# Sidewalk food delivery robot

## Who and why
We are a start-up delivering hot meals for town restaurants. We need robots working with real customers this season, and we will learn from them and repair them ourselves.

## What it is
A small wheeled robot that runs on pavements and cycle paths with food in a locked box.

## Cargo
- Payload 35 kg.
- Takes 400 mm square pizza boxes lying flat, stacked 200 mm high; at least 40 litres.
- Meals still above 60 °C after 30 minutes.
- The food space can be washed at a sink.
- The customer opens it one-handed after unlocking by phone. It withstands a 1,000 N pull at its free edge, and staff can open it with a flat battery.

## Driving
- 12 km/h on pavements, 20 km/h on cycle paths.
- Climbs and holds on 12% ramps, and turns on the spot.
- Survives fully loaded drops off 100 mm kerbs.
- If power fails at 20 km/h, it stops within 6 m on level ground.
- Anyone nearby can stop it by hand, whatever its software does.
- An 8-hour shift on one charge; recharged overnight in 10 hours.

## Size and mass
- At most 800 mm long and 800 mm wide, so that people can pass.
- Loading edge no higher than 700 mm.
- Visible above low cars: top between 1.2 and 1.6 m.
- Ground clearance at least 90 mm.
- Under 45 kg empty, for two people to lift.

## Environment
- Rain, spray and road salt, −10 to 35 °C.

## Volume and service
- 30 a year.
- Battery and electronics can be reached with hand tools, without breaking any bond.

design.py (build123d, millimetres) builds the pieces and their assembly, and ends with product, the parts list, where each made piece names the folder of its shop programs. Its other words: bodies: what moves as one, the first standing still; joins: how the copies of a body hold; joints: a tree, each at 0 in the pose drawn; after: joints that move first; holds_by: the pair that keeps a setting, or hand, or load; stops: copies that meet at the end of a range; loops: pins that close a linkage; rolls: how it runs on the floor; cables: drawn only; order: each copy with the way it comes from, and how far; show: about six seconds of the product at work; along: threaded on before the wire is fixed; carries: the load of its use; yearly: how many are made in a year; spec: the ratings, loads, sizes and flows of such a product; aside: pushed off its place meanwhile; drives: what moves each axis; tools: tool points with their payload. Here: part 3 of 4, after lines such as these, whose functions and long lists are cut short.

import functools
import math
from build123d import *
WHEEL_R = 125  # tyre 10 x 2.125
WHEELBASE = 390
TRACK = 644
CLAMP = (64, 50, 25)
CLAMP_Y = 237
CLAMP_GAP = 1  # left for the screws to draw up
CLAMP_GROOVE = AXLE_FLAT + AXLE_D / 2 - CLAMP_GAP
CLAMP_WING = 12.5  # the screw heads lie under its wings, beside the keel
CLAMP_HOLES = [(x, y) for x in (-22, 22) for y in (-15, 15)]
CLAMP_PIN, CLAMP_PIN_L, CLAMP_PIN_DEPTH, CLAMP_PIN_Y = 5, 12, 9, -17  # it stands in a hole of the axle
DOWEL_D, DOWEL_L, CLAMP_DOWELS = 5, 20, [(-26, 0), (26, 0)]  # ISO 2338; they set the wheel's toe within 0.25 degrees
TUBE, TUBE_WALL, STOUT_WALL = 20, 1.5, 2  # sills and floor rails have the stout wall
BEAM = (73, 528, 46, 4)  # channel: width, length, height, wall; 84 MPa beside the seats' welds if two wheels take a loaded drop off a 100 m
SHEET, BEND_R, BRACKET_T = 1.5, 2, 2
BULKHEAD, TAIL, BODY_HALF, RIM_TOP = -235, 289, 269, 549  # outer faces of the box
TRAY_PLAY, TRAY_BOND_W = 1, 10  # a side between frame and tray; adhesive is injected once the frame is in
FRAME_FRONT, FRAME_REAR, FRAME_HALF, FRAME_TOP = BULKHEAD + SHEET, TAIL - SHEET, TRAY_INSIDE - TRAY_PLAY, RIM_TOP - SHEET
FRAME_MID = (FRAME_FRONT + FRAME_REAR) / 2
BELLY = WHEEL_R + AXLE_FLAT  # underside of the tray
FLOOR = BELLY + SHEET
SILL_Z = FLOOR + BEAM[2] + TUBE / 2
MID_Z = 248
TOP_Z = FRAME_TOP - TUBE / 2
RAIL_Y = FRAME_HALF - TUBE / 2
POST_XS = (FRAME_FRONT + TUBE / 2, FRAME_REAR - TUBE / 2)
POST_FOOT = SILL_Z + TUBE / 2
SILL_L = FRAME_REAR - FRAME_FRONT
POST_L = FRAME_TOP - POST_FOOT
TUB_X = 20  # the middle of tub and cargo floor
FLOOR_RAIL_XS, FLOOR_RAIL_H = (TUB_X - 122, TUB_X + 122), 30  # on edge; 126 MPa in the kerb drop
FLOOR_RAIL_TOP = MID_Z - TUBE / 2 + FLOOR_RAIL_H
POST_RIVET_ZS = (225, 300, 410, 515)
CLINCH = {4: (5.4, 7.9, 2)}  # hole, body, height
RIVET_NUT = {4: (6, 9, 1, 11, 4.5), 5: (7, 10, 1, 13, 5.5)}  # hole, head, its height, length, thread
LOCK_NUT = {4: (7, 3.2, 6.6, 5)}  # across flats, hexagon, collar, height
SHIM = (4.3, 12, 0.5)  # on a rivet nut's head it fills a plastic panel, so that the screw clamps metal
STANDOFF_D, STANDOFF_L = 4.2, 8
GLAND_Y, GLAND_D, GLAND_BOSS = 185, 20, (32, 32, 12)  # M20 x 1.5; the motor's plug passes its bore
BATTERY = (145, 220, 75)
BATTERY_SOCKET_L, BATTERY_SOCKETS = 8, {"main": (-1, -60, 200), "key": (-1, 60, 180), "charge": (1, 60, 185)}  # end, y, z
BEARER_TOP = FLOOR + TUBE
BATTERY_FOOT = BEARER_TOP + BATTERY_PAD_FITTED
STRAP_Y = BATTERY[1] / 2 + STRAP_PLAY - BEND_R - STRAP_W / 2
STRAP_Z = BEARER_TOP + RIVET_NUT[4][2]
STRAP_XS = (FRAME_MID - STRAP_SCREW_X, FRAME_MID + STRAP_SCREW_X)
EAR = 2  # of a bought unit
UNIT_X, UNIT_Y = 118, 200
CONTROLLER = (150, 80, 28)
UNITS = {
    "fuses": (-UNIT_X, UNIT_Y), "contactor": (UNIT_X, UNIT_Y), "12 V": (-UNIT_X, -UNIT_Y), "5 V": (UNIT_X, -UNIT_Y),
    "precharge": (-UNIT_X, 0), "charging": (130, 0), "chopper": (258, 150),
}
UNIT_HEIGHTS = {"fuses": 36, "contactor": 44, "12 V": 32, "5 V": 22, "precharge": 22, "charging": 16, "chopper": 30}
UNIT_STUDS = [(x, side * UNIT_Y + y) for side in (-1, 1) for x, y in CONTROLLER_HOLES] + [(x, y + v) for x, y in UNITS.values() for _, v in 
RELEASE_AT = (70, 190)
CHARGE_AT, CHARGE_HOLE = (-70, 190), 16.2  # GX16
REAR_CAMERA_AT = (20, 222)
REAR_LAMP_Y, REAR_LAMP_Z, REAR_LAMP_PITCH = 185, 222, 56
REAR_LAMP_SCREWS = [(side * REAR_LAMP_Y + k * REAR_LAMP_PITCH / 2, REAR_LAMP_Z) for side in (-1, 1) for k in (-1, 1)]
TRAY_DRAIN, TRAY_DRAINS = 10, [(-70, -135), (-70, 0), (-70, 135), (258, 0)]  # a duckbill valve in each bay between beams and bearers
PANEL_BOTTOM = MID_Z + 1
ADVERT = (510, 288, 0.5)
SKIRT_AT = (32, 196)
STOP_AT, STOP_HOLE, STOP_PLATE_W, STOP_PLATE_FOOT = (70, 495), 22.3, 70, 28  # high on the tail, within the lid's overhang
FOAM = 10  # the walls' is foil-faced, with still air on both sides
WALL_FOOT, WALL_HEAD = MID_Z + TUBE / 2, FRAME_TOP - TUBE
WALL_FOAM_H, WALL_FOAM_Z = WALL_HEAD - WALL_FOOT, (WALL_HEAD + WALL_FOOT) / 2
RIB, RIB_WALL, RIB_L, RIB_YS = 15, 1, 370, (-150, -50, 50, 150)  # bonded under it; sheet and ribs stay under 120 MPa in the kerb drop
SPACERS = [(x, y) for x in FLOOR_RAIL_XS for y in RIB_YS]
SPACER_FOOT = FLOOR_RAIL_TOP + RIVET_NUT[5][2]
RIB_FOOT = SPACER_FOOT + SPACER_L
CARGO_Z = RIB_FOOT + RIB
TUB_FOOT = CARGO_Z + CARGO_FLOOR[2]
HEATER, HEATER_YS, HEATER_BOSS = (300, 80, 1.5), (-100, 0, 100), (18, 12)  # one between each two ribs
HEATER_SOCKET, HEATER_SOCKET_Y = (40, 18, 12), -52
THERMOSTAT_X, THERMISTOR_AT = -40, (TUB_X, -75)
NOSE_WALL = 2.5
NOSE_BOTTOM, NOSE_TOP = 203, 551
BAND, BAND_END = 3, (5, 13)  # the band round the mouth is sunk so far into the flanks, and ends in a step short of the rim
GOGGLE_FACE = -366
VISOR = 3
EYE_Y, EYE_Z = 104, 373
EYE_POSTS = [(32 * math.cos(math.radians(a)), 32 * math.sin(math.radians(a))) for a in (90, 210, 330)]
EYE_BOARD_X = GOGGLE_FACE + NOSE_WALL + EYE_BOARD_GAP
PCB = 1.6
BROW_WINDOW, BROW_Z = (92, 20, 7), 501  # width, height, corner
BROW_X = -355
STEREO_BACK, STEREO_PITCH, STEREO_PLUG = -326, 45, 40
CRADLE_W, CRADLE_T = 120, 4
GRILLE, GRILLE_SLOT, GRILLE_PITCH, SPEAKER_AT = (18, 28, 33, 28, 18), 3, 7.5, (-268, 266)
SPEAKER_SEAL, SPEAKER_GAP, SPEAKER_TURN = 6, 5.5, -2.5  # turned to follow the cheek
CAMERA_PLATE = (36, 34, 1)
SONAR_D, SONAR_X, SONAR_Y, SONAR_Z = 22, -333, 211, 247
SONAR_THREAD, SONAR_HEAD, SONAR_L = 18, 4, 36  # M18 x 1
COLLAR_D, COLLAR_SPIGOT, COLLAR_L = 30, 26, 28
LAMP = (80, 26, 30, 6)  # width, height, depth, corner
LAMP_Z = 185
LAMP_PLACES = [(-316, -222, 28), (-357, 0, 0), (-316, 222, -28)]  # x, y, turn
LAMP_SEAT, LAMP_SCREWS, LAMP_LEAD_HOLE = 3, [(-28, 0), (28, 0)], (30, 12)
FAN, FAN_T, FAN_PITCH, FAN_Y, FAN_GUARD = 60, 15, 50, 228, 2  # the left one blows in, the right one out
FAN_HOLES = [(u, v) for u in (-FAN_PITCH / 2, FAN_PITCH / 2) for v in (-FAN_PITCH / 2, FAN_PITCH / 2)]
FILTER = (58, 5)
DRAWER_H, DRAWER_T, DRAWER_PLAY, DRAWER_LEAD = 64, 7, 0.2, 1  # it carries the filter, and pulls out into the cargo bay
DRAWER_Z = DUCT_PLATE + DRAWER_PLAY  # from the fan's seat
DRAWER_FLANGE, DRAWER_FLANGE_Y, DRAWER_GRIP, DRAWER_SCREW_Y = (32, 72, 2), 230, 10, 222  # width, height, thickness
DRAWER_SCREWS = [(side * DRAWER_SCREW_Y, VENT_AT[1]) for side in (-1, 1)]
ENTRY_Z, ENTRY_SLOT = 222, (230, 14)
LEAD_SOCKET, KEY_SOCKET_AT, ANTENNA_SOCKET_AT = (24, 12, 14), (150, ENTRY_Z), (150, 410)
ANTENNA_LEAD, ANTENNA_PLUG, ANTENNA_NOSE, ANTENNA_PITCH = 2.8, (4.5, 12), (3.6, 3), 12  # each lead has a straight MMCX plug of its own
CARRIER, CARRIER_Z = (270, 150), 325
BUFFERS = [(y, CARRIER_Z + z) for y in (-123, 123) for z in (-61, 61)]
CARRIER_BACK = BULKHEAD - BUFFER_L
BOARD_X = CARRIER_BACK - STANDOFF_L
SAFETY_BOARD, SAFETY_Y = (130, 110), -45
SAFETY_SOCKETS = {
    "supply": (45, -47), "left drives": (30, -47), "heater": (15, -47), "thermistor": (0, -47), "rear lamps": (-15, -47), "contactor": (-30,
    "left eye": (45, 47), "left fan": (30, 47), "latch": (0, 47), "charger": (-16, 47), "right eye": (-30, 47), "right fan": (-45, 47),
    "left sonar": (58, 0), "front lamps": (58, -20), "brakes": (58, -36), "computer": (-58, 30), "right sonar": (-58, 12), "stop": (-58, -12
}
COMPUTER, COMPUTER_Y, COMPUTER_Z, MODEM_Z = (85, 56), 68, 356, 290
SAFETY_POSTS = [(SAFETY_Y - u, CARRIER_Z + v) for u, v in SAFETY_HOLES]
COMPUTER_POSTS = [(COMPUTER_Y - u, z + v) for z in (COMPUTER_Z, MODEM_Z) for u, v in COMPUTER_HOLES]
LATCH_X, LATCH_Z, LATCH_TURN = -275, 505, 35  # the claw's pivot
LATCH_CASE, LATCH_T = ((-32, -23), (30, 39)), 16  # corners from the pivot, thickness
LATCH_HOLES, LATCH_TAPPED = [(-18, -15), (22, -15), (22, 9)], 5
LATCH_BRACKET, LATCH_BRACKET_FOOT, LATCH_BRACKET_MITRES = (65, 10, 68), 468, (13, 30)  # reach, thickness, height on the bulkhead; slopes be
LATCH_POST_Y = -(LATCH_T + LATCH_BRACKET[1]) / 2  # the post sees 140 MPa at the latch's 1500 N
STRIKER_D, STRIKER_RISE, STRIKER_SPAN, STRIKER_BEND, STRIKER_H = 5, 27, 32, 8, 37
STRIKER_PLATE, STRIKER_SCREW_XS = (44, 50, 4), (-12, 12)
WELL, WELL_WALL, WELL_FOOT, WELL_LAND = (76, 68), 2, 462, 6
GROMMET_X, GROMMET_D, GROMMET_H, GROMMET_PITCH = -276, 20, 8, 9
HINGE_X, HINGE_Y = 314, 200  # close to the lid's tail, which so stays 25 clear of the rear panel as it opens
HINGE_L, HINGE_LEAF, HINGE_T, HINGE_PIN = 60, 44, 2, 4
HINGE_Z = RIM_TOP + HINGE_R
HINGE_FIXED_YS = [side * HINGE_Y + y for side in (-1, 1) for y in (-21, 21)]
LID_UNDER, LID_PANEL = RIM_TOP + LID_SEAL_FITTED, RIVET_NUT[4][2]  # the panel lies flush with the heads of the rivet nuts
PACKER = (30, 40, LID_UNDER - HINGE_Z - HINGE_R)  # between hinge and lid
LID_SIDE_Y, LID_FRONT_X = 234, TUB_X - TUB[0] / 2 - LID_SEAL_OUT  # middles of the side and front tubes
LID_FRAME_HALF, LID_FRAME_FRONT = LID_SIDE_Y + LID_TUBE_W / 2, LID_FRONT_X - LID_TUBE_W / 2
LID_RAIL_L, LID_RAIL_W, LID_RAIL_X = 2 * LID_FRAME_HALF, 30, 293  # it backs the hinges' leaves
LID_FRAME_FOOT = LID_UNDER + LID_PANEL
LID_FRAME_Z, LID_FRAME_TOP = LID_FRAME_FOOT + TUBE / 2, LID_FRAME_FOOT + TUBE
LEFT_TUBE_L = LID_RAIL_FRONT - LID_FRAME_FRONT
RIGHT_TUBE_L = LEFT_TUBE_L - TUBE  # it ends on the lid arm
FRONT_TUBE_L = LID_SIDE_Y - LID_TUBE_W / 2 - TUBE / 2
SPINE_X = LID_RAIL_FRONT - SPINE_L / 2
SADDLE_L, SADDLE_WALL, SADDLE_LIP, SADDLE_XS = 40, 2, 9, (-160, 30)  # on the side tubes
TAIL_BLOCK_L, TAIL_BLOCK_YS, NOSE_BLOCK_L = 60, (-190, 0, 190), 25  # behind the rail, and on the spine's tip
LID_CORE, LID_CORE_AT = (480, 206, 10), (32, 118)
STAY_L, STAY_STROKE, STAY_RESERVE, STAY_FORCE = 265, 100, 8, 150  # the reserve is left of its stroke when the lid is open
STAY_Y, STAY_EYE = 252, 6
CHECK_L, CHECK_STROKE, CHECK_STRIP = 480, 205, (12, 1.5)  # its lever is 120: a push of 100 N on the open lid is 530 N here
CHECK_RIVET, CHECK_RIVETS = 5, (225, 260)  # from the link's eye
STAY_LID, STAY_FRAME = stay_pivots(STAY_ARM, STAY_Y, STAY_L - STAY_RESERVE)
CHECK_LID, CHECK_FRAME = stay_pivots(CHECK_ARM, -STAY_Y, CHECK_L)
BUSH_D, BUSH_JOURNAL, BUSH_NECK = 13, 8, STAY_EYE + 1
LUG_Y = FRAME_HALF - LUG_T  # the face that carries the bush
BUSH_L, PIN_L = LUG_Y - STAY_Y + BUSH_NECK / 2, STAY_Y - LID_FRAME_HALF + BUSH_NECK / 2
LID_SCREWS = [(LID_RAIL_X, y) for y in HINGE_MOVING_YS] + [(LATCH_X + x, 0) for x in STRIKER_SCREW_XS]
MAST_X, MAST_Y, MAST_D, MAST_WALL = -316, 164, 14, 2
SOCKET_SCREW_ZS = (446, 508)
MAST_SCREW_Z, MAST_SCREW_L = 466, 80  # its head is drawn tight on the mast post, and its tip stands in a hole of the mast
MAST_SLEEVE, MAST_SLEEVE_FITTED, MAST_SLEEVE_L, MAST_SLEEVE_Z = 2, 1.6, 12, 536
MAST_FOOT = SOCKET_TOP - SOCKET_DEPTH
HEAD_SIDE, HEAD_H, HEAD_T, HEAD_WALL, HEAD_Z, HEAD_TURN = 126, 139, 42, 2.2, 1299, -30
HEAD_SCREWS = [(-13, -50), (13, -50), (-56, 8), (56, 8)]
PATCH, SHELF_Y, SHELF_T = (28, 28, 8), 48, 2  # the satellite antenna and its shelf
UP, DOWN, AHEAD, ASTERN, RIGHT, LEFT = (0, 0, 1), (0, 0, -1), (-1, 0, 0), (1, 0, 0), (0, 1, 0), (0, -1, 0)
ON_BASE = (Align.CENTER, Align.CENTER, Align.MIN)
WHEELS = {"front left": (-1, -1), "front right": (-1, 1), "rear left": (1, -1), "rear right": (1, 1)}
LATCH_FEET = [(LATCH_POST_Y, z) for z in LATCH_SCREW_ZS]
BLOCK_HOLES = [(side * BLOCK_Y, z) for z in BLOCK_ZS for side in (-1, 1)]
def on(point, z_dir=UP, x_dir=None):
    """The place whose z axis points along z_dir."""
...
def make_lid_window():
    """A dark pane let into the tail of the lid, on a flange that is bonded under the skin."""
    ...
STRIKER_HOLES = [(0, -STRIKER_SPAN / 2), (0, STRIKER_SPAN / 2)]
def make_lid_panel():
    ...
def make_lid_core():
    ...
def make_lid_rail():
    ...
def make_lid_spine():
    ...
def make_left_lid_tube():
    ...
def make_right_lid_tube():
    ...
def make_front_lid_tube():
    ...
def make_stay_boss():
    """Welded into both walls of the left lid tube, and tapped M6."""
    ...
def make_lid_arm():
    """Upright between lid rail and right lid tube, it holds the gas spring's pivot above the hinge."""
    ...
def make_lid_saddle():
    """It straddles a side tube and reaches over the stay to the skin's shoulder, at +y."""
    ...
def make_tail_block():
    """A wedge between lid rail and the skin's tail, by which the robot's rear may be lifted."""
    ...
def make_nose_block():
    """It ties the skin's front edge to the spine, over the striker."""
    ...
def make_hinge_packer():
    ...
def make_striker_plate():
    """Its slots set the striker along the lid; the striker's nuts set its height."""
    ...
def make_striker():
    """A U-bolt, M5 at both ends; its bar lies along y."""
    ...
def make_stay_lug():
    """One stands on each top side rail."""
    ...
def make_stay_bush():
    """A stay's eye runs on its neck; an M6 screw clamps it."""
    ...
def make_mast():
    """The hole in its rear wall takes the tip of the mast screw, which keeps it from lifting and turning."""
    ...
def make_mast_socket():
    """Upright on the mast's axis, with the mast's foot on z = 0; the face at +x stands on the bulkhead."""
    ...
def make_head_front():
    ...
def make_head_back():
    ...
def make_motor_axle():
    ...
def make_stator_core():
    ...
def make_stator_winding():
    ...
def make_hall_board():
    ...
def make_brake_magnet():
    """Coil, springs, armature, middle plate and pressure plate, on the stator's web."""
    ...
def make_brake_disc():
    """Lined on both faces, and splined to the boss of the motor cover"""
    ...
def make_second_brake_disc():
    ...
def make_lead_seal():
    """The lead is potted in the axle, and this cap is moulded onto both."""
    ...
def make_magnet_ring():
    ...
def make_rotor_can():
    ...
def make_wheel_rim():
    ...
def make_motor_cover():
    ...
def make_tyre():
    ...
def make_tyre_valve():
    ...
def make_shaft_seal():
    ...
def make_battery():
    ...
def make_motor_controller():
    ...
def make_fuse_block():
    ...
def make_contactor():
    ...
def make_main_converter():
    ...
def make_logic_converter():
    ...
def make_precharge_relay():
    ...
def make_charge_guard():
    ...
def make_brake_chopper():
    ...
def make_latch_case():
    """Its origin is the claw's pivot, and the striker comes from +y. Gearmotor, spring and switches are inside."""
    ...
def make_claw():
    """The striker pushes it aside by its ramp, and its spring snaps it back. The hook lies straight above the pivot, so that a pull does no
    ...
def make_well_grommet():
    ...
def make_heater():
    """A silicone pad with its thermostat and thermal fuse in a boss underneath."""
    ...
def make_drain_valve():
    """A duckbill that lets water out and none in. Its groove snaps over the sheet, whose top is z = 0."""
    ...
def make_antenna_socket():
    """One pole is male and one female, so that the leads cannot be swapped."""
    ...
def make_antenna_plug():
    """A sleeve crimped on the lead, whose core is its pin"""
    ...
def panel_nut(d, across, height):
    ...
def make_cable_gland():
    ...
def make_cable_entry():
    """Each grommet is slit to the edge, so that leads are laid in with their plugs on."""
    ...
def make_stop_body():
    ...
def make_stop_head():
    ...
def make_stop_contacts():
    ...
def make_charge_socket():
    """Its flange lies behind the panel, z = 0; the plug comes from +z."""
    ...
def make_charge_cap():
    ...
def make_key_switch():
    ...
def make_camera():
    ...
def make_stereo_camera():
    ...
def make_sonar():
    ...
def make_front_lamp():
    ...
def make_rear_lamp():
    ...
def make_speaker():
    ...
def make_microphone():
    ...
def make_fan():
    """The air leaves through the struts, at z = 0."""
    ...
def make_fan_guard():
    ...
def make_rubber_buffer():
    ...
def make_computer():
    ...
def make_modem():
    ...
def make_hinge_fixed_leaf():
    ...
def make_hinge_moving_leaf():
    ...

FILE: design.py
def stay_eye():
    return ring(BUSH_JOURNAL + 0.1, 14, -STAY_EYE / 2, STAY_EYE / 2)


def make_stay_pin():
    """An M6 stud with a hexagon, a journal for a stay's eye, and a groove for an E-clip."""
    r = BUSH_JOURNAL / 2
    with BuildPart() as pin:
        add(turned((0, -10), (3, -10), (3, 0), (r, 0), (r, PIN_L), (3, PIN_L), (3, PIN_L + 0.75), (r, PIN_L + 0.75), (r, PIN_L + 2), (0, PIN_L + 2)))
        add(panel_nut(6, 13, PIN_L - BUSH_NECK))
    return pin.part


def make_stay_clip():
    with BuildPart() as clip:
        add(ring(6, 12, 0, 0.7))
        Box(5.3, 12, 2, align=(Align.CENTER, Align.MIN, Align.CENTER), mode=Mode.SUBTRACT)
    return clip.part


def make_stay_tube():
    """Along x from its eye. The piston meets the rod guide at full stroke."""
    with BuildPart() as tube:
        add(stay_eye())
        add(Rot(0, 90, 0) * turned((0, 6), (2.9, 6), (2.9, 16), (7.5, 17), (7.5, 146), (3.04, 146), (3.04, 139), (5.6, 139), (5.6, 22), (0, 22)))
    return tube.part


def make_stay_rod():
    with BuildPart() as rod:
        add(stay_eye())
        add(Rot(0, -90, 0) * turned((0, 6), (2.99, 6), (2.99, STAY_L - 139), (5.55, STAY_L - 139), (5.55, STAY_L - 134), (0, STAY_L - 134)))
    return rod.part


def check_strip(way, length):
    """A strip of the telescopic stay, along x from its eye (way 1) or against it, and on that side of the middle plane."""
    width, thickness = CHECK_STRIP
    with BuildPart(mode=Mode.PRIVATE) as strip:
        with BuildSketch(Plane.XY.offset(way * 0.05)):
            with Locations((way * length / 2, 0)):
                SlotCenterToCenter(length, width)
            Circle(width / 2, mode=Mode.SUBTRACT)
        extrude(amount=way * thickness)
        add(stay_eye())
    return strip.part


def make_check_link():
    """Its two shouldered rivets run in the slide's slot."""
    head = -CHECK_STRIP[1] - 0.1
    with BuildPart() as link:
        add(check_strip(1, CHECK_RIVETS[1]))
        with Locations(*[(x, 0) for x in CHECK_RIVETS]):
            add(turned((0, 1), (CHECK_RIVET / 2, 1), (CHECK_RIVET / 2, head), (4.5, head), (4.5, head - 1), (0, head - 1)))
    return link.part


def make_check_slide():
    """The end of its slot stops the link's first rivet."""
    far, near, play = CHECK_L - CHECK_RIVETS[0], CHECK_L - CHECK_STROKE - CHECK_RIVETS[1], 0.1
    with BuildPart() as slide:
        add(check_strip(-1, far + CHECK_RIVET))
        with BuildSketch():
            with Locations((-(far + near) / 2, 0)):
                SlotOverall(far - near + CHECK_RIVET, CHECK_RIVET + play)
        extrude(amount=-STAY_EYE, mode=Mode.SUBTRACT)
    return slide.part


# ================================================================ Fasteners
PITCH = {2.5: 0.45, 3: 0.5, 4: 0.7, 5: 0.8, 6: 1, 8: 1.25}
KEY = {2.5: 2, 3: 2, 4: 2.5, 5: 3, 6: 4, 8: 6}


@functools.cache
def make_screw(d, length, *head):
    """head: its outline above the bearing face, as radius and height."""
    with BuildPart() as screw:
        add(turned((0, -length), (0.39 * d, -length), (d / 2, 0.12 * d - length), (d / 2, 0), *head, (0, head[-1][1])))
        with BuildSketch(Plane.XY.offset(head[-1][1])):
            RegularPolygon(KEY[d] / 2, 6, major_radius=False)
        extrude(amount=-0.4 * d, mode=Mode.SUBTRACT)
    return screw.part


def make_button_screw(d, length):
    radius = 5.25 if d == 6 else 0.95 * d
    return make_screw(d, length, (radius, 0), (radius, 0.1 * d), (0.8 * d, 0.3 * d), (0.42 * d, 0.55 * d))


def make_cap_screw(d, length):
    radius = {2.5: 2.25, 8: 6.5}[d]
    return make_screw(d, length, (radius, 0), (radius, 0.9 * d), (radius - 0.1 * d, d))


def make_mast_screw():
    with BuildPart() as screw:
        add(turned((0, -MAST_SCREW_L), (2.4, -MAST_SCREW_L), (3, 0.6 - MAST_SCREW_L), (3, 1), (0, 1)))
        add(panel_nut(5, 10, 4))
        Cylinder(3, 4, align=ON_BASE)
    return screw.part


def make_thumb_screw():
    """Knurled, with a collar"""
    return turned((0, -8), (1.6, -8), (2, -7.6), (2, 0), (4, 0), (4, 6), (7.6, 6), (8, 6.4), (8, 9.1), (7.6, 9.5), (0, 9.5))


def make_dowel():
    r = DOWEL_D / 2
    return turned((0, 0), (r - 0.5, 0), (r, 0.5), (r, DOWEL_L - 0.5), (r - 0.5, DOWEL_L), (0, DOWEL_L))


def make_stud(d, length):
    """A self-clinching stud; its head lies flush in the sheet at z = 0"""
    return turned((0, 0), (d / 2, 0), (d / 2, length - 0.12 * d), (0.39 * d, length), (0, length))


def make_lock_nut(d):
    across, hexagon, collar, height = LOCK_NUT[d]
    with BuildPart() as nut:
        add(panel_nut(d, across, hexagon))
        add(turned((d / 2, hexagon), (collar / 2, hexagon), (collar / 2 - 0.5, height), (d / 2, height)))
    return nut.part


@functools.cache
def make_tapping_screw(length):
    return turned((0, -length), (0.3, -length), (1.45, 2.3 - length), (1.45, 0), (2.75, 0), (2.75, 1.4), (1.8, 2.4), (1.2, 2.4), (0, 0.8))

@functools.cache
def make_clinch_nut(d):
    hole, body, height = CLINCH[d]
    return turned((d / 2, -0.9), (hole / 2, -0.9), (hole / 2, 0), (body / 2, 0), (body / 2, height), (d / 2, height))


@functools.cache
def make_rivet_nut(d):
    hole, head, lip, length, thread = RIVET_NUT[d]
    end, neck = lip - length, d / 2 + 0.35
    return turned((d / 2, end), (hole / 2 - 0.05, end), (hole / 2 - 0.05, 0), (head / 2, 0), (head / 2, lip), (neck, lip), (neck, end + thread), (d / 2, end + thread))


def make_blind_rivet():
    grip = SHEET + TUBE_WALL
    return turned((1.2, 1.7), (2.7, 1.4), (4.2, 0.6), (4.2, 0), (2, 0), (2, -grip), (2.9, -grip), (2.9, -grip - 1.6), (2.1, -grip - 4), (0, -grip - 4), (0, -grip - 3), (1.2, -grip - 3))


# ================================================================ Places
SIDES = (-1, 1)
CORNERS = list(WHEELS.values())
WHEEL_PLACES = [on((x * WHEELBASE / 2, side * TRACK / 2, WHEEL_R), (0, side, 0), UP) for x, side in CORNERS]
CLAMPS = [(x * WHEELBASE / 2, side * CLAMP_Y) for x, side in CORNERS]
CLAMP_FOOT = BELLY - CLAMP_GAP - CLAMP[2]
CLAMP_PLACES = [on((x, y, CLAMP_FOOT), UP, (y, 0, 0)) for x, y in CLAMPS]
GLANDS = [(x * WHEELBASE / 2, side * GLAND_Y) for x, side in CORNERS]
STRAP_SCREWS = [(x, side * STRAP_Y) for side in SIDES for x in STRAP_XS]
PANEL_Z = (FRAME_TOP + PANEL_BOTTOM) / 2
INSIDE_HALF, INSIDE_FRONT, INSIDE_REAR = FRAME_HALF - TUBE, FRAME_FRONT + TUBE, FRAME_REAR - TUBE
FAN_SEATS = [seat * Rot(180, 0, 0) for seat in DUCT_SEATS]
FAN_PLACES = [FAN_SEATS[0] * Pos(0, 0, FAN_GUARD + FAN_T) * Rot(180, 0, 0), FAN_SEATS[1] * Pos(0, 0, FAN_GUARD)]  # both blow toward +y
LATCH_PLACE = on((LATCH_X, 0, LATCH_Z), LEFT, ASTERN)
STOP_PLACE = on((TAIL, *STOP_AT), ASTERN, RIGHT)
STOP_GRIP = SHEET + BRACKET_T
RELEASE_PLACE = on((TAIL, *RELEASE_AT), ASTERN)
HEATER_SOCKET_X = FLOOR_RAIL_XS[0] + TUBE / 2
KEY_PLACE = on(*cheek_ports()[2][:2])
SPEAKER_POINT, SPEAKER_WAY = flank(*SPEAKER_AT, -1, BAND + NOSE_WALL + SPEAKER_GAP)
SPEAKER_PLACE = on(SPEAKER_POINT, SPEAKER_WAY.rotate(Axis.Z, SPEAKER_TURN))
CHEEKS = [on(point, way, way.cross(Vector(UP))) for point, way, _ in cheek_ports()[:2]]
CHEEK_CAMERAS = [place * Pos(0, 0, CAMERA_PLATE[2]) for place in CHEEKS]
REAR_CAMERA = on((TAIL, *REAR_CAMERA_AT), ASTERN)
MIC_POINT, MIC_WAY, _ = microphone_port()
MIC_PLACE = on(MIC_POINT, MIC_WAY)
STAY_WAY, CHECK_WAY = (STAY_LID - STAY_FRAME).normalized(), (CHECK_LID - CHECK_FRAME).normalized()
LUG_SEATS = [on((pivot.X, s * LUG_Y, pivot.Z), (0, -s, 0), UP) for s, pivot in zip(SIDES, (CHECK_FRAME, STAY_FRAME))]
PIN_SEATS = [on((pivot.X, s * LID_FRAME_HALF, pivot.Z), (0, s, 0), UP) for s, pivot in zip(SIDES, (CHECK_LID, STAY_LID))]
STAY_TRAVEL = round(STAY_L - (STAY_LID - STAY_FRAME).length, 1)
CHECK_TRAVEL = round(CHECK_L - (CHECK_LID - CHECK_FRAME).length, 1)
ANTENNA_PLUGS = [(BULKHEAD - LEAD_SOCKET[2], ANTENNA_SOCKET_AT[0] + s * ANTENNA_PITCH / 2, ANTENNA_SOCKET_AT[1]) for s in SIDES]
HEAD_WAY = Vector(1, 0, 0).rotate(Axis.Z, HEAD_TURN)
HEAD_BACK, HEAD_FRONT = (on((MAST_X, MAST_Y, HEAD_Z), way, Vector(UP).cross(way)) for way in (HEAD_WAY, -HEAD_WAY))
ANTENNA_PLACE = HEAD_FRONT * Pos(0, 12, HEAD_T / 2 - HEAD_WALL - PCB)


def facing(x, y, z):
    """Upright, looking ahead."""
    return on((x, y, z), AHEAD, LEFT)


def on_side(x, y, z, side):
    """Upright, looking to that side."""
    return on((x, y, z), (0, side, 0), (-side, 0, 0))


def copies(piece, places):
    return [place * piece for place in places]


if __name__ == "__main__":
    assembly = Compound(children=[
        Location() * make_tray(),  # Tray-1
        *copies(make_axle_beam(), [Pos(x * WHEELBASE / 2, 0, FLOOR) * Rot(0, 0, 90) for x in SIDES]),  # Axle beam
        *copies(make_sill(), [on_side(FRAME_MID, s * RAIL_Y, SILL_Z, s) for s in SIDES]),  # Sill
        *copies(make_post(), [on((POST_XS[x > 0], s * RAIL_Y, POST_FOOT + POST_L / 2), (x, 0, 0), UP) for x, s in CORNERS]),  # Post
        *copies(make_side_rail(), [Pos(FRAME_MID, s * RAIL_Y, z) for z in (MID_Z, TOP_Z) for s in SIDES]),  # Side rail
        *copies(make_cross_rail(), [on((x, 0, z), UP, RIGHT) for x, z in ((POST_XS[0], MID_Z), (POST_XS[1], MID_Z), (POST_XS[0], TOP_Z))]),  # Cross rail
        on((POST_XS[1], 0, TOP_Z), UP, RIGHT) * make_hinge_rail(),  # Hinge rail-1
        *copies(make_floor_rail(), [on((x, 0, FLOOR_RAIL_TOP - FLOOR_RAIL_H / 2), UP, RIGHT) for x in FLOOR_RAIL_XS]),  # Floor rail
        on((POST_XS[0], MAST_Y, WALL_FOAM_Z), ASTERN, UP) * make_mast_post(),  # Mast post-1
        on((POST_XS[0], LATCH_POST_Y, WALL_FOAM_Z), ASTERN, UP) * make_latch_post(),  # Latch post-1
        *copies(make_battery_bearer(), [Pos(0, s * STRAP_Y, FLOOR + TUBE / 2) for s in SIDES]),  # Battery bearer
        *copies(make_gland_boss(), [Pos(x, y, FLOOR + BEAM[3]) for x, y in GLANDS]),  # Gland boss
        STOP_PLACE * Pos(0, 0, -STOP_GRIP) * make_stop_plate(),  # Stop plate-1
        *copies(make_stay_lug(), LUG_SEATS),  # Stay lug
        *copies(make_rivet_nut(4), [Pos(POST_XS[1], y, FRAME_TOP) for y in HINGE_FIXED_YS]),  # Hinge rivet nut
        *copies(make_rivet_nut(5), [Pos(x, y, FLOOR_RAIL_TOP) for x, y in SPACERS]),  # Floor rivet nut
        *copies(make_rivet_nut(4), [Pos(x, y, BEARER_TOP) for x, y in STRAP_SCREWS]),  # Strap rivet nut
        *copies(flat(SILL_L, TRAY_BOND_W, TRAY_PLAY), [on_side(FRAME_MID, s * FRAME_HALF, z, s) for z in (SILL_Z, MID_Z - TRAY_BOND_W / 2) for s in SIDES]),  # Tray bond
        *copies(make_blind_rivet(), [on((x, y, BELLY), DOWN) for x, y in TRAY_RIVETS]),  # Bearer rivet
        *copies(make_blind_rivet(), [on((BULKHEAD, s * RAIL_Y, z), AHEAD) for z in POST_RIVET_ZS for s in SIDES]),  # Bulkhead rivet
        *copies(make_blind_rivet(), [on((TAIL, s * RAIL_Y, z), ASTERN) for z in POST_RIVET_ZS for s in SIDES]),  # Tail rivet
        *copies(make_drain_valve(), [Pos(x, y, FLOOR) for x, y in TRAY_DRAINS]),  # Drain valve
        *copies(make_axle_seat(), [Pos(x, y, FLOOR + BEAM[3]) for x, y in CLAMPS]),  # Axle seat
        *copies(make_axle_clamp(), CLAMP_PLACES),  # Axle clamp
        *copies(ring(3, CLAMP_PIN, 0, CLAMP_PIN_L), [place * Pos(0, CLAMP_PIN_Y, CLAMP[2] - CLAMP_GROOVE - CLAMP_PIN_DEPTH) for place in CLAMP_PLACES]),  # Axle pin
        *copies(make_dowel(), [place * Pos(x, y, CLAMP[2] - CLAMP_WING) for place in CLAMP_PLACES for x, y in CLAMP_DOWELS]),  # Clamp dowel
        *copies(make_cap_screw(8, 30), [on((x + u, y + v, CLAMP_FOOT + CLAMP[2] - CLAMP_WING), DOWN) for x, y in CLAMPS for u, v in CLAMP_HOLES]),  # Clamp screw
        *copies(make_cable_gland(), [Pos(x, y, FLOOR + BEAM[3] + GLAND_BOSS[2]) for x, y in GLANDS]),  # Cable gland
        *copies(make_motor_axle(), WHEEL_PLACES),  # Motor axle
        *copies(make_lead_seal(), WHEEL_PLACES),  # Lead seal
        *copies(make_stator_core(), WHEEL_PLACES),  # Stator core
        *copies(make_stator_winding(), WHEEL_PLACES),  # Stator winding
        *copies(make_hall_board(), WHEEL_PLACES),  # Hall board
        *copies(make_brake_magnet(), WHEEL_PLACES),  # Brake magnet
        *copies(make_brake_disc(), WHEEL_PLACES),  # Brake disc
        *copies(make_second_brake_disc(), WHEEL_PLACES),  # Second brake disc
        *copies(ring(17, 24.4, -30, -18), WHEEL_PLACES),  # Bearing 6203 inner ring
        *copies(ring(15, 21.4, 9, 20), WHEEL_PLACES),  # Bearing 6202 inner ring
        *copies(ring(24.5, 40, -30, -18), WHEEL_PLACES),  # Bearing 6203 outer ring
        *copies(ring(21.5, 35, 9, 20), WHEEL_PLACES),  # Bearing 6202 outer ring
        *copies(make_rotor_can(), WHEEL_PLACES),  # Rotor can
        *copies(make_magnet_ring(), WHEEL_PLACES),  # Magnet ring
        *copies(make_motor_cover(), WHEEL_PLACES),  # Motor cover
        *copies(make_shaft_seal(), WHEEL_PLACES),  # Shaft seal
        *copies(make_wheel_rim(), WHEEL_PLACES),  # Wheel rim
        *copies(make_tyre(), WHEEL_PLACES),  # Tyre
        *copies(make_tyre_valve(), [place * Rot(0, 0, 158) * Pos(77.8, 0, 23) for place in WHEEL_PLACES]),  # Tyre valve
        *copies(make_battery_pad(), [Pos(FRAME_MID, s * STRAP_Y, BEARER_TOP) for s in SIDES]),  # Battery pad
        Pos(FRAME_MID, 0, BATTERY_FOOT) * make_battery(),  # Battery-1
        *copies(make_battery_strap(), [on((FRAME_MID, s * STRAP_Y, STRAP_Z), UP, (s, 0, 0)) for s in SIDES]),  # Battery strap
        *copies(make_button_screw(4, 14), [Pos(x, y, STRAP_Z + SHEET) for x, y in STRAP_SCREWS]),  # Strap screw
        *copies(make_motor_controller(), [Pos(0, s * UNIT_Y, FLOOR) for s in SIDES]),  # Motor controller
        Pos(*UNITS["fuses"], FLOOR) * make_fuse_block(),  # Fuse block-1
        Pos(*UNITS["contactor"], FLOOR) * make_contactor(),  # Contactor-1
        Pos(*UNITS["12 V"], FLOOR) * make_main_converter(),  # Main converter-1
        Pos(*UNITS["5 V"], FLOOR) * make_logic_converter(),  # Logic converter-1
        Pos(*UNITS["precharge"], FLOOR) * make_precharge_relay(),  # Precharge relay-1
        Pos(*UNITS["charging"], FLOOR) * make_charge_guard(),  # Charge guard-1
        Pos(*UNITS["chopper"], FLOOR) * make_brake_chopper(),  # Brake chopper-1
        *copies(make_stud(4, 10), [Pos(x, y, BELLY) for x, y in UNIT_STUDS]),  # Unit stud
        *copies(make_lock_nut(4), [Pos(x, y, FLOOR + EAR) for x, y in UNIT_STUDS]),  # Unit nut
        STOP_PLACE * make_stop_body(),  # Stop button body-1
        STOP_PLACE * make_stop_head(),  # Stop button head-1
        STOP_PLACE * ring(22, 29, -STOP_GRIP - 6, -STOP_GRIP),  # Stop button nut-1
        STOP_PLACE * make_stop_contacts(),  # Stop button contacts-1
        RELEASE_PLACE * make_key_switch(),  # Release lock-1
        RELEASE_PLACE * Pos(0, 0, -SHEET - 3) * panel_nut(16, 19, 3),  # Release lock nut-1
        on((FRAME_REAR, *CHARGE_AT), ASTERN) * make_charge_socket(),  # Charge socket-1
        on((TAIL, *CHARGE_AT), ASTERN) * panel_nut(16, 18, 2),  # Charge socket nut-1
        on((TAIL, *CHARGE_AT), ASTERN) * make_charge_cap(),  # Charge socket cap-1
        *copies(make_rear_lamp(), [on((TAIL, s * REAR_LAMP_Y, REAR_LAMP_Z), ASTERN, RIGHT) for s in SIDES]),  # Rear lamp
        *copies(make_clinch_nut(4), [on((FRAME_REAR, y, z), AHEAD) for y, z in REAR_LAMP_SCREWS]),  # Rear lamp nut
        *copies(make_button_screw(4, 8), [on((TAIL + EAR, y, z), ASTERN) for y, z in REAR_LAMP_SCREWS]),  # Rear lamp screw
        *copies(make_camera(), [*CHEEK_CAMERAS, REAR_CAMERA]),  # Camera
        *copies(panel_nut(16, 19, 3), [*[place * Pos(0, 0, -NOSE_WALL - 3) * Rot(0, 0, 30) for place in CHEEKS], REAR_CAMERA * Pos(0, 0, -SHEET - 3)]),  # Camera nut
        *copies(make_camera_plate(), CHEEKS),  # Camera plate
        Location() * make_bulkhead(),  # Bulkhead-1
        *copies(make_clinch_nut(4), [on((FRAME_FRONT, y, z), ASTERN) for y, z in BUFFERS]),  # Bulkhead nut
        *copies(make_clinch_nut(4), [facing(BULKHEAD, y, z) for y, z in DRAWER_SCREWS]),  # Drawer nut
        facing(BULKHEAD, 0, ENTRY_Z) * make_cable_entry(),  # Cable entry strip-1
        *copies(make_rubber_buffer(), [facing(BULKHEAD, y, z) for y, z in BUFFERS]),  # Carrier mount
        facing(CARRIER_BACK, 0, CARRIER_Z) * make_carrier(),  # Carrier-1
        *copies(make_button_screw(4, 6), [facing(CARRIER_BACK - SHEET, y, z) for y, z in BUFFERS]),  # Carrier screw
        *copies(ring(3, STANDOFF_D, 0, STANDOFF_L), [facing(CARRIER_BACK, y, z) for y, z in SAFETY_POSTS]),  # Board standoff
        *copies(ring(2.5, STANDOFF_D, 0, STANDOFF_L), [facing(CARRIER_BACK, y, z) for y, z in COMPUTER_POSTS]),  # Computer standoff
        facing(BOARD_X, SAFETY_Y, CARRIER_Z) * make_safety_board(),  # Safety board-1
        facing(BOARD_X, COMPUTER_Y, COMPUTER_Z) * make_computer(),  # Computer-1
        facing(BOARD_X, COMPUTER_Y, MODEM_Z) * make_modem(),  # Modem-1
        *copies(make_button_screw(3, 6), [facing(BOARD_X - PCB, y, z) for y, z in SAFETY_POSTS]),  # Board screw
        *copies(make_cap_screw(2.5, 6), [facing(BOARD_X - PCB, y, z) for y, z in COMPUTER_POSTS]),  # Computer screw
        facing(BULKHEAD, *KEY_SOCKET_AT) * flat(*LEAD_SOCKET, 2),  # Key lead socket-1
        facing(BULKHEAD, *ANTENNA_SOCKET_AT) * make_antenna_socket(),  # Antenna socket-1
        *copies(make_antenna_plug(), [facing(*spot) for spot in ANTENNA_PLUGS]),  # Antenna plug
        Location() * make_latch_well(),  # Latch well-1
        WELL_TOP.location * make_well_gasket(),  # Well gasket-1
        Pos(GROMMET_X, 0, WELL_FOOT) * make_well_grommet(),  # Well grommet-1
        Pos(BULKHEAD, LATCH_POST_Y, LATCH_BRACKET_FOOT) * make_latch_bracket(),  # Latch bracket-1
        *copies(make_button_screw(5, 16), [on((FRAME_FRONT + TUBE_WALL, y, z), ASTERN) for y, z in LATCH_FEET]),  # Bracket screw
        LATCH_PLACE * make_latch_case(),  # Latch case-1
        LATCH_PLACE * make_claw(),  # Claw-1
        *copies(make_button_screw(4, 14), [LATCH_PLACE * Pos(u, w, LATCH_T / 2 + LATCH_BRACKET[1]) for u, w in LATCH_HOLES]),  # Latch screw
        Pos(MAST_X, MAST_Y, MAST_FOOT) * make_mast_socket(),  # Mast socket-1
        *copies(ring(5, 6, -8, 0), [on((BULKHEAD, MAST_Y, z), ASTERN) for z in SOCKET_SCREW_ZS]),  # Socket insert
        on((BULKHEAD, MAST_Y, MAST_SCREW_Z), ASTERN) * ring(6, 7, -10, 0),  # Mast screw insert-1
        *copies(make_button_screw(5, 12), [on((FRAME_FRONT + TUBE_WALL, MAST_Y, z), ASTERN) for z in SOCKET_SCREW_ZS]),  # Socket screw
        on((FRAME_FRONT + TUBE_WALL, MAST_Y, MAST_SCREW_Z), ASTERN) * make_mast_screw(),  # Mast screw-1
        Pos(MAST_X, MAST_Y, MAST_FOOT) * make_mast(),  # Mast-1
        Pos(MAST_X, MAST_Y, MAST_SLEEVE_Z) * ring(MAST_D, MAST_D + 2 * MAST_SLEEVE, 0, MAST_SLEEVE_L),  # Mast sleeve-1
        HEAD_FRONT * make_head_front(),  # Mast head front-1
        HEAD_BACK * make_head_back(),  # Mast head back-1
        ANTENNA_PLACE * flat(70, 45, PCB, 3),  # Antenna-1
        Pos(MAST_X, MAST_Y, HEAD_Z + SHELF_Y) * Rot(0, 0, HEAD_TURN) * flat(*PATCH, 3),  # Satellite antenna-1
        *copies(make_tapping_screw(16), [HEAD_BACK * Pos(x, y, 6) for x, y in HEAD_SCREWS]),  # Head screw
        facing(BULKHEAD, 0, (BELLY + NOSE_TOP) / 2) * make_nose_gasket(),  # Nose gasket-1
        Location() * make_nose_shell(),  # Nose shell-1
        Location() * make_front_bar(),  # Front bar-1
        *copies(make_shell_block(), [on((BULKHEAD, y, z), AHEAD, (0, y, 0)) for y, z in BLOCK_HOLES]),  # Shell block
        *copies(ring(4, 5, -8, 0), [on((BULKHEAD, y, z), ASTERN) for y, z in BLOCK_HOLES]),  # Block insert
        *copies(make_button_screw(4, 10), [on((FRAME_FRONT, y, z), ASTERN) for y, z in BLOCK_HOLES]),  # Nose screw
        facing(GOGGLE_FACE, 0, EYE_Z) * make_goggle_panel(),  # Goggle panel-1
        *copies(make_eye_diffuser(), [facing(GOGGLE_FACE, s * EYE_Y, EYE_Z) for s in SIDES]),  # Eye diffuser
        *copies(make_eye_board(), [facing(EYE_BOARD_X + PCB, s * EYE_Y, EYE_Z) for s in SIDES]),  # Eye board
        *copies(make_tapping_screw(9.5), [on((EYE_BOARD_X + PCB, s * EYE_Y - u, EYE_Z + v), ASTERN) for s in SIDES for u, v in EYE_POSTS]),  # Eye screw
        Location() * make_mouth_trim(),  # Mouth trim-1
        facing(BROW_X + VISOR, 0, BROW_Z) * make_brow_window(),  # Brow window-1
        Location() * make_camera_cradle(),  # Camera cradle-1
        facing(STEREO_BACK, 0, BROW_Z) * make_stereo_camera(),  # Stereo camera-1
        *copies(make_button_screw(3, 8), [on((STEREO_BACK + CRADLE_T, s * STEREO_PITCH / 2, BROW_Z), ASTERN) for s in SIDES]),  # Camera screw
        Location() * make_left_sonar_collar(),  # Left sonar collar-1
        Location() * make_right_sonar_collar(),  # Right sonar collar-1
        *copies(make_sonar(), [facing(SONAR_X, s * SONAR_Y, SONAR_Z) for s in SIDES]),  # Ultrasonic sensor
        *copies(panel_nut(SONAR_THREAD, 24, 4), [on((SONAR_X + COLLAR_L, s * SONAR_Y, SONAR_Z), ASTERN) for s in SIDES]),  # Sonar nut
        Location() * make_left_lamp_seat(),  # Left lamp seat-1
        Location() * make_middle_lamp_seat(),  # Middle lamp seat-1
        Location() * make_right_lamp_seat(),  # Right lamp seat-1
        *copies(make_button_screw(3, 8), [lamp_place(*place) * on((u, v, -LAMP[2] - LAMP_SEAT), DOWN) for place in LAMP_PLACES for u, v in LAMP_SCREWS]),  # Lamp screw
        *copies(make_front_lamp(), [lamp_place(*place) for place in LAMP_PLACES]),  # Front lamp
        KEY_PLACE * make_key_switch(),  # Key switch-1
        KEY_PLACE * Pos(0, 0, -NOSE_WALL - 3) * panel_nut(16, 19, 3),  # Key switch nut-1
        SPEAKER_PLACE * make_speaker_gasket(),  # Speaker gasket-1
        SPEAKER_PLACE * make_speaker(),  # Speaker-1
        MIC_PLACE * make_microphone(),  # Microphone-1
        *copies(make_fan_duct(), DUCT_SEATS),  # Fan duct
        *copies(ring(4, 5, -8, 0), [seat * Pos(u, v) for seat in FAN_SEATS for u, v in FAN_HOLES]),  # Fan insert
        *copies(make_filter_drawer(), DUCT_SEATS),  # Filter drawer
        *copies(make_air_filter(), [seat * Pos(0, 0, DRAWER_Z + DRAWER_T - FILTER[1]) for seat in DUCT_SEATS]),  # Air filter
        *copies(make_thumb_screw(), [on((FRAME_FRONT + DRAWER_FLANGE[2], y, z), ASTERN) for y, z in DRAWER_SCREWS]),  # Drawer screw
        *copies(make_fan_guard(), FAN_SEATS),  # Fan guard
        *copies(make_fan(), FAN_PLACES),  # Fan
        *copies(make_button_screw(4, 25), [seat * Pos(u, v, FAN_GUARD + FAN_T) for seat in FAN_SEATS for u, v in FAN_HOLES]),  # Fan screw
        *copies(make_side_panel(), [on_side(FRAME_MID + SHEET / 2, s * FRAME_HALF, PANEL_Z, s) for s in SIDES]),  # Side panel
        on((FRAME_REAR, 0, PANEL_Z), ASTERN, RIGHT) * make_rear_panel(),  # Rear panel-1
        *copies(make_advert_panel(), [on_side(FRAME_MID, s * (FRAME_HALF + SHEET), PANEL_BOTTOM + ADVERT[1] / 2 + 1, s) for s in SIDES]),  # Advertising panel
        *copies(make_skirt_panel(), [on_side(SKIRT_AT[0], s * BODY_HALF, SKIRT_AT[1], s) for s in SIDES]),  # Skirt panel
        *copies(make_side_insulation(), [on_side(FRAME_MID, s * INSIDE_HALF, (WALL_HEAD + FLOOR_RAIL_TOP) / 2, s) for s in SIDES]),  # Side insulation
        facing(INSIDE_FRONT, FRONT_FOAM_W / 2 - INSIDE_HALF, WALL_FOAM_Z) * make_front_insulation(),  # Front insulation-1
        facing(INSIDE_FRONT, (LATCH_POST_Y + MAST_Y) / 2, WALL_FOAM_Z) * make_middle_insulation(),  # Middle insulation-1
        facing(INSIDE_FRONT, INSIDE_HALF - CORNER_FOAM_W / 2, WALL_FOAM_Z) * make_corner_insulation(),  # Corner insulation-1
        facing(INSIDE_REAR + FOAM, 0, WALL_FOAM_Z) * make_rear_insulation(),  # Rear insulation-1
        Pos(FRAME_MID, 0, FLOOR_RAIL_TOP) * make_floor_insulation(),  # Floor insulation-1
        Pos(TUB_X, 0, SPACER_FOOT) * make_deck_insulation(),  # Deck insulation-1
        on((HEATER_SOCKET_X, HEATER_SOCKET_Y, MID_Z), ASTERN, RIGHT) * flat(*HEATER_SOCKET, 2),  # Heater socket-1
        *copies(make_floor_spacer(), [Pos(x, y, SPACER_FOOT) for x, y in SPACERS]),  # Floor spacer
        Pos(TUB_X, 0, CARGO_Z) * make_cargo_floor(),  # Cargo floor-1
        *copies(make_floor_rib(), [Pos(TUB_X, y, RIB_FOOT + RIB / 2) for y in RIB_YS]),  # Floor rib
        *copies(make_button_screw(5, 25), [Pos(x, y, RIB_FOOT + RIB_WALL) for x, y in SPACERS]),  # Cargo floor screw
        *copies(make_heater(), [Pos(TUB_X, y, CARGO_Z - HEATER[2]) for y in HEATER_YS]),  # Heater pad

        Pos(*THERMISTOR_AT, CARGO_Z - HEATER[2]) * ring(0, 10, -6, 0),  # Temperature sensor-1
        Pos(FRAME_MID, 0, FRAME_TOP) * make_rim(),  # Rim-1
        Pos(TUB_X, 0, RIM_TOP) * make_tub_gasket(),  # Tub gasket-1
        Pos(TUB_X, 0, TUB_FOOT) * make_tub(),  # Tub-1
        on((TUB_X, 0, LID_UNDER), DOWN, ASTERN) * make_lid_gasket(),  # Lid gasket-1
        *copies(ring(*SHIM[:2], -SHIM[2], 0), [Pos(POST_XS[1], y, RIM_TOP) for y in HINGE_FIXED_YS]),  # Hinge shim
        *copies(make_hinge_fixed_leaf(), [Pos(HINGE_X, s * HINGE_Y, HINGE_Z) for s in SIDES]),  # Hinge fixed leaf
        *copies(make_hinge_moving_leaf(), [Pos(HINGE_X, s * HINGE_Y, HINGE_Z) for s in SIDES]),  # Hinge moving leaf
        *copies(make_button_screw(4, 16), [Pos(POST_XS[1], y, RIM_TOP + HINGE_T) for y in HINGE_FIXED_YS]),  # Hinge screw
        on(STAY_LID, RIGHT, -STAY_WAY) * make_stay_tube(),  # Gas spring tube-1
        on(STAY_FRAME, RIGHT, -STAY_WAY) * make_stay_rod(),  # Gas spring rod-1
        on(CHECK_LID, RIGHT, -CHECK_WAY) * make_check_link(),  # Stay link-1
        on(CHECK_FRAME, RIGHT, -CHECK_WAY) * make_check_slide(),  # Stay slide-1
        *copies(make_stay_bush(), LUG_SEATS),  # Stay bush
        *copies(ring(6.4, 12, 0, 1.6), [seat * Pos(0, 0, BUSH_L) for seat in LUG_SEATS]),  # Stay washer
        *copies(make_button_screw(6, 20), [seat * Pos(0, 0, BUSH_L + 1.6) for seat in LUG_SEATS]),  # Stay screw
        *copies(make_stay_pin(), PIN_SEATS),  # Stay pin
        *copies(make_stay_clip(), [seat * Pos(0, 0, PIN_L) * Rot(0, 0, -90) for seat in PIN_SEATS]),  # Stay clip
        Pos(0, 0, LID_UNDER) * make_lid_panel(),  # Lid panel-1
        on((LID_RAIL_X, 0, LID_FRAME_Z), DOWN, RIGHT) * make_lid_rail(),  # Lid rail-1
        on((SPINE_X, 0, LID_FRAME_Z), DOWN, ASTERN) * make_lid_spine(),  # Lid spine-1
        Pos(LID_FRAME_FRONT + LEFT_TUBE_L / 2, -LID_SIDE_Y, LID_FRAME_Z) * make_left_lid_tube(),  # Left lid tube-1
        Pos(LID_FRAME_FRONT + RIGHT_TUBE_L / 2, LID_SIDE_Y, LID_FRAME_Z) * make_right_lid_tube(),  # Right lid tube-1
        *copies(make_front_lid_tube(), [on((LID_FRONT_X, s * (TUBE + FRONT_TUBE_L) / 2, LID_FRAME_Z), UP, RIGHT) for s in SIDES]),  # Front lid tube
        PIN_SEATS[0] * make_stay_boss(),  # Stay boss-1
        PIN_SEATS[1] * make_lid_arm(),  # Lid arm-1
        *copies(make_lid_saddle(), [Pos(x, 0) * Rot(0, 0, turn) for turn in (180, 0) for x in SADDLE_XS]),  # Lid saddle
        *copies(make_tail_block(), [Pos(0, y) for y in TAIL_BLOCK_YS]),  # Tail block
        Location() * make_nose_block(),  # Nose block-1
        *copies(make_rivet_nut(4), [on((x, y, LID_FRAME_FOOT), DOWN) for x, y in LID_SCREWS]),  # Lid rivet nut
        *copies(make_hinge_packer(), [Pos(LID_RAIL_X, s * HINGE_Y, LID_UNDER - PACKER[2]) for s in SIDES]),  # Hinge packer
        *copies(make_button_screw(4, 16), [on((x, y, LID_UNDER - PACKER[2] - HINGE_T), DOWN) for x, y in LID_SCREWS[:4]]),  # Lid screw
        Pos(LATCH_X, 0, LID_UNDER - STRIKER_PLATE[2]) * make_striker_plate(),  # Striker plate-1
        *copies(make_button_screw(4, 16), [on((x, y, LID_UNDER - STRIKER_PLATE[2]), DOWN) for x, y in LID_SCREWS[4:]]),  # Striker screw
        Pos(LATCH_X, 0, LATCH_Z + STRIKER_RISE) * make_striker(),  # Striker-1
        *copies(panel_nut(5, 8, 4.7), [Pos(LATCH_X, y, z) for z in (LID_UNDER - STRIKER_PLATE[2] - 4.7, LID_UNDER) for _, y in STRIKER_HOLES]),  # Striker nut
        *copies(make_lid_core(), [Pos(LID_CORE_AT[0], s * LID_CORE_AT[1], LID_FRAME_FOOT) for s in SIDES]),  # Lid core
        Location() * make_lid_skin(),  # Lid skin-1
        Location() * make_lid_window(),  # Lid window-1
    ])


# ================================================================ Product
def n(piece, *numbers):
    """Names of copies: n("Post", 1, 3), or n("Post", *upto(4))."""
    return [f"{piece}-{k}" for k in numbers or (1,)]


def upto(last, first=1):
    return range(first, last + 1)


def each(pieces, k=1):
    return [f"{piece}-{k}" for piece in pieces]


def made(folder, material, finish):
    return {"folder": folder, "material": material, "finish": finish}


def unit(name, material, finish, grams, *threads, **more):
    listed = [{"male": male, "d": d, "pitch": pitch, "from": start, "to": end} for male, d, pitch, start, end in threads]
    return {"bought": name, "material": material, "finish": finish, "grams": grams, **({"threads": listed} if listed else {}), **more}


def stainless(name):
    return {"bought": name, "material": "stainless steel 304", "finish": "stainless steel"}


def rivet_nut_unit(d, grams):
    hole, head, lip, length, thread = RIVET_NUT[d]
    return unit(f"blind rivet nut M{d}, flat head, sheet 0.5-3, steel", "zinc steel", "zinc steel", grams, (False, d, PITCH[d], [0, 0, lip - length + thread], [0, 0, lip - length]))


def joined(kind, firsts, seconds):
    """Joins pair by pair; a single name goes with all of the other list."""
    if isinstance(seconds, str):
        seconds = [seconds] * len(firsts)
    return [[a, b, kind] for a, b in zip(firsts, seconds, strict=True)]


def put(names, way=None, travel=60, **more):
    return {"put": names, **({"from": list(way), "travel": travel} if way else {}), **more}


def group(name, *steps):
    return {"group": name, "steps": list(steps)}


def cable(d, colour, *corners):
    """A cable on the chassis: straight runs between the corners, each corner bent to over three diameters."""
    points, radius = [Vector(c) for c in corners], 3.2 * d
    ways = [(b - a).normalized() for a, b in zip(points, points[1:])]
    through = [(points[0], ways[0])]
    for point, before, after in zip(points[1:], ways, ways[1:]):
        lead = radius * math.tan(math.radians(before.get_angle(after)) / 2)
        through += [(point - before * lead, before), (point + after * lead, after)]
    through.append((points[-1], ways[-1]))
    return {"d": d, "finish": f"{colour} rubber", "through": [["chassis", [round(v, 2) for v in p], [round(v, 3) for v in w]] for p, w in through]}


def from_board(socket, x):
    """A lead's first two corners: its plug on the safety board, and straight ahead of it."""
    u, v = SAFETY_SOCKETS[socket]
    return (BOARD_X - PCB, SAFETY_Y - u, CARRIER_Z + v), (x, SAFETY_Y - u, CARRIER_Z + v)


def to_tray(socket, x, y=None):
    """From the safety board down, through the entry strip (at y, if not straight below) and back along the tray to x."""
    plug, ahead = from_board(socket, -290)
    y = plug[1] if y is None else y
    return plug, ahead, (ahead[0], y, ENTRY_Z), (x, y, ENTRY_Z)


def to_nose(socket, x, low):
    """From the safety board down into a service loop."""
    plug, ahead = from_board(socket, x)
    return plug, ahead, (x, plug[1], low)


def on_battery(socket):
    end, y, z = BATTERY_SOCKETS[socket]
    return FRAME_MID + end * (BATTERY[0] / 2 + BATTERY_SOCKET_L), y, z


def down_to(x, y, high, top):
    return (x, y, high), (x, y, FLOOR + top)


def to_computer(x, y, z, socket=14):
    return (x, y, z), (BOARD_X - socket, y, z)


def behind(place, *distances):
    return [(place * Pos(0, 0, -distance)).position for distance in distances]


def motor_lead(end, side):
    """Out of the axle, up in the clamp's trough and through the gland; nothing of it hangs under the robot."""
    x = end * WHEELBASE / 2
    return cable(7, "black", (x, side * (TRACK / 2 - 12), WHEEL_R), (x, side * GLAND_Y, WHEEL_R), (x, side * GLAND_Y, 214), *down_to(end * 48, side * UNIT_Y, 214, CONTROLLER[2]))


def lamp_lead(side):
    place = lamp_place(*LAMP_PLACES[1 + side])
    back = LAMP_PLACES[1][0] + LAMP[2]
    return cable(3, "black", (back, side * 8, LAMP_Z), (-305, side * 8, LAMP_Z), (-265, side * 110, LAMP_Z), *behind(place, LAMP[2] + 26, LAMP[2]))


def floor_lead(d, colour, at, top, z, grow):
    """From the cargo floor to its plug, in a loop that lets the floor be lifted out."""
    x, rear, left = HEATER_SOCKET_X + HEATER_SOCKET[2] / 2, 110 + grow, -150 - grow
    return cable(d, colour, (*at, top), (*at, z), (rear, at[1], z), (rear, left, z), (x, left, z), (x, HEATER_SOCKET_Y - HEATER_SOCKET[0] / 2, z))


def heater_link(first, second):
    """From pad to pad, under the deck's insulation."""
    top, low = CARGO_Z - HEATER[2] - HEATER_BOSS[1], FLOOR_RAIL_TOP - 10
    return cable(5, "red", *[(THERMOSTAT_X, y, z) for y, z in ((first + 5, top), (first + 5, low), (second - 5, low), (second - 5, top))])


def antenna_leads(side, *ends):
    """Down the mast to the socket beside the bulkhead's window, and on to the modem."""
    (y, z), x = ANTENNA_SOCKET_AT, BULKHEAD - LEAD_SOCKET[2] / 2
    y, down, turn = y + side * ANTENNA_PITCH / 2, MAST_Y + 1.6 * side, -282 - 3 * side
    return [
        cable(ANTENNA_LEAD, "black", *ends, (MAST_X, down, HEAD_Z + 12), (MAST_X, down, 330), (-275, y, 330), (-275, y, z), (BULKHEAD - LEAD_SOCKET[2] + ANTENNA_NOSE[1], y, z)),
        cable(ANTENNA_LEAD, "black", (x, y, z - LEAD_SOCKET[1] / 2), (x, y, MODEM_Z + 24), (turn, y, MODEM_Z + 24), *to_computer(turn, COMPUTER_Y + 8 * side, MODEM_Z + 24, 10)),
    ]


HUB_MOTOR = "hub motor wheel 10 inch, brushless 36 V 250 W, Hall sensors, spring-applied twin-disc brake 8 N m 12 V 6 W, axle 16 mm hardened and tempered to 750 MPa, potted lead, sealed plug 13 mm, tyre 10 x 2.125"
STATOR = ["Motor axle", "Lead seal", "Stator core", "Stator winding", "Hall board", "Brake magnet", "Bearing 6203 inner ring", "Bearing 6202 inner ring"]
ROTOR = ["Rotor can", "Magnet ring", "Motor cover", "Brake disc", "Second brake disc", "Shaft seal", "Bearing 6203 outer ring", "Bearing 6202 outer ring", "Wheel rim", "Tyre", "Tyre valve"]
LATCH = "rotary latch actuator, push to close, geared motor 12 V 6 W 2 N m, switches for claw and striker, cable release, holds 1500 N, IP65"
GAS_SPRING = f"gas spring with eyes 6/15, stroke {STAY_STROKE}, length {STAY_L}, {STAY_FORCE} N, damped both ways in any position"
CHECK_STAY = f"telescopic lid stay with eyes 8 mm, stainless, stroke {CHECK_STROKE}, length {CHECK_L}, no catch, holds 1500 N"
ANTENNA_COUPLING = "MMCX plug and socket, a male and a female pair, straight, 4.5 mm, the sockets in a self-adhesive holder"
HINGE = "stainless hinge 60 x 88 x 2, polymer bushes, staggered holes for M4"
STOP = "emergency stop switch 22 mm, short body, latching mushroom head, 2 NC 3 A, IP65"
GLAND = "cable gland M20 x 1.5, bore 15, with a slit seal for cable 7 mm, nylon, IP68"
RELEASE = "emergency release lock 16 mm: the key draws its core out, and with it a Bowden wire"
CAMERA = "wide-angle USB camera, barrel M16 x 1 with sealing ring and nut, 5 V 1 W, IP67"
SONAR = "ultrasonic distance sensor, barrel M18 x 1 with sealing ring and nut, 5 V, IP67"
CHARGE = "charging socket GX16, rear mounting, 3 pins, 7 A, with screw cap, IP67"
KEY_SWITCH = "key switch 16 mm, on-off, 48 V 1 A, IP65"
RIVET = unit("sealed blind rivet 4 x 8, closed end, dome, aluminium, grip 2 to 3.5", "aluminium AlMg3.5", "aluminium", 0.7, set=True)
TUBING, PLATE, BLOCK, POLE = "aluminium 6063-T6", "aluminium 5052-H32", "aluminium 6061-T6", "aluminium 7075-T6"
WHITE, DARK = "#f2f2f4 plastic", "#161c2b plastic"
FUSES, CONTACTOR, MAIN, LOGIC, PRECHARGE, CHARGING, CHOPPER = UNIT_HEIGHTS.values()
LAMP_SEATS, COLLARS = ["Left lamp seat", "Middle lamp seat", "Right lamp seat"], ["Left sonar collar", "Right sonar collar"]
LAMP_WAYS = [Vector(AHEAD).rotate(Axis.Z, turn) for _, _, turn in LAMP_PLACES]
BOTH = (1, 2)
FOUR = upto(4)
LID_FRAME = each(["Lid rail", "Lid spine", "Lid arm", "Left lid tube", "Right lid tube", "Stay boss"]) + n("Front lid tube", *BOTH)
LID_BLOCKS = n("Lid saddle", *FOUR) + n("Tail block", 1, 2, 3) + n("Nose block")
LID = (
    LID_FRAME + LID_BLOCKS + each(["Lid panel", "Lid skin", "Lid window", "Lid gasket", "Striker plate", "Striker"])
    + [name for piece in ("Lid core", "Hinge moving leaf", "Hinge packer", "Stay pin", "Stay clip", "Striker screw") for name in n(piece, *BOTH)]
    + n("Lid rivet nut", *upto(6)) + n("Lid screw", *FOUR) + n("Striker nut", *FOUR)
)
LID_ASIDE = dict.fromkeys(LID, [0, 0, 300])

product = {
    "name": "Sidewalk food delivery robot",
    "yearly": 30,
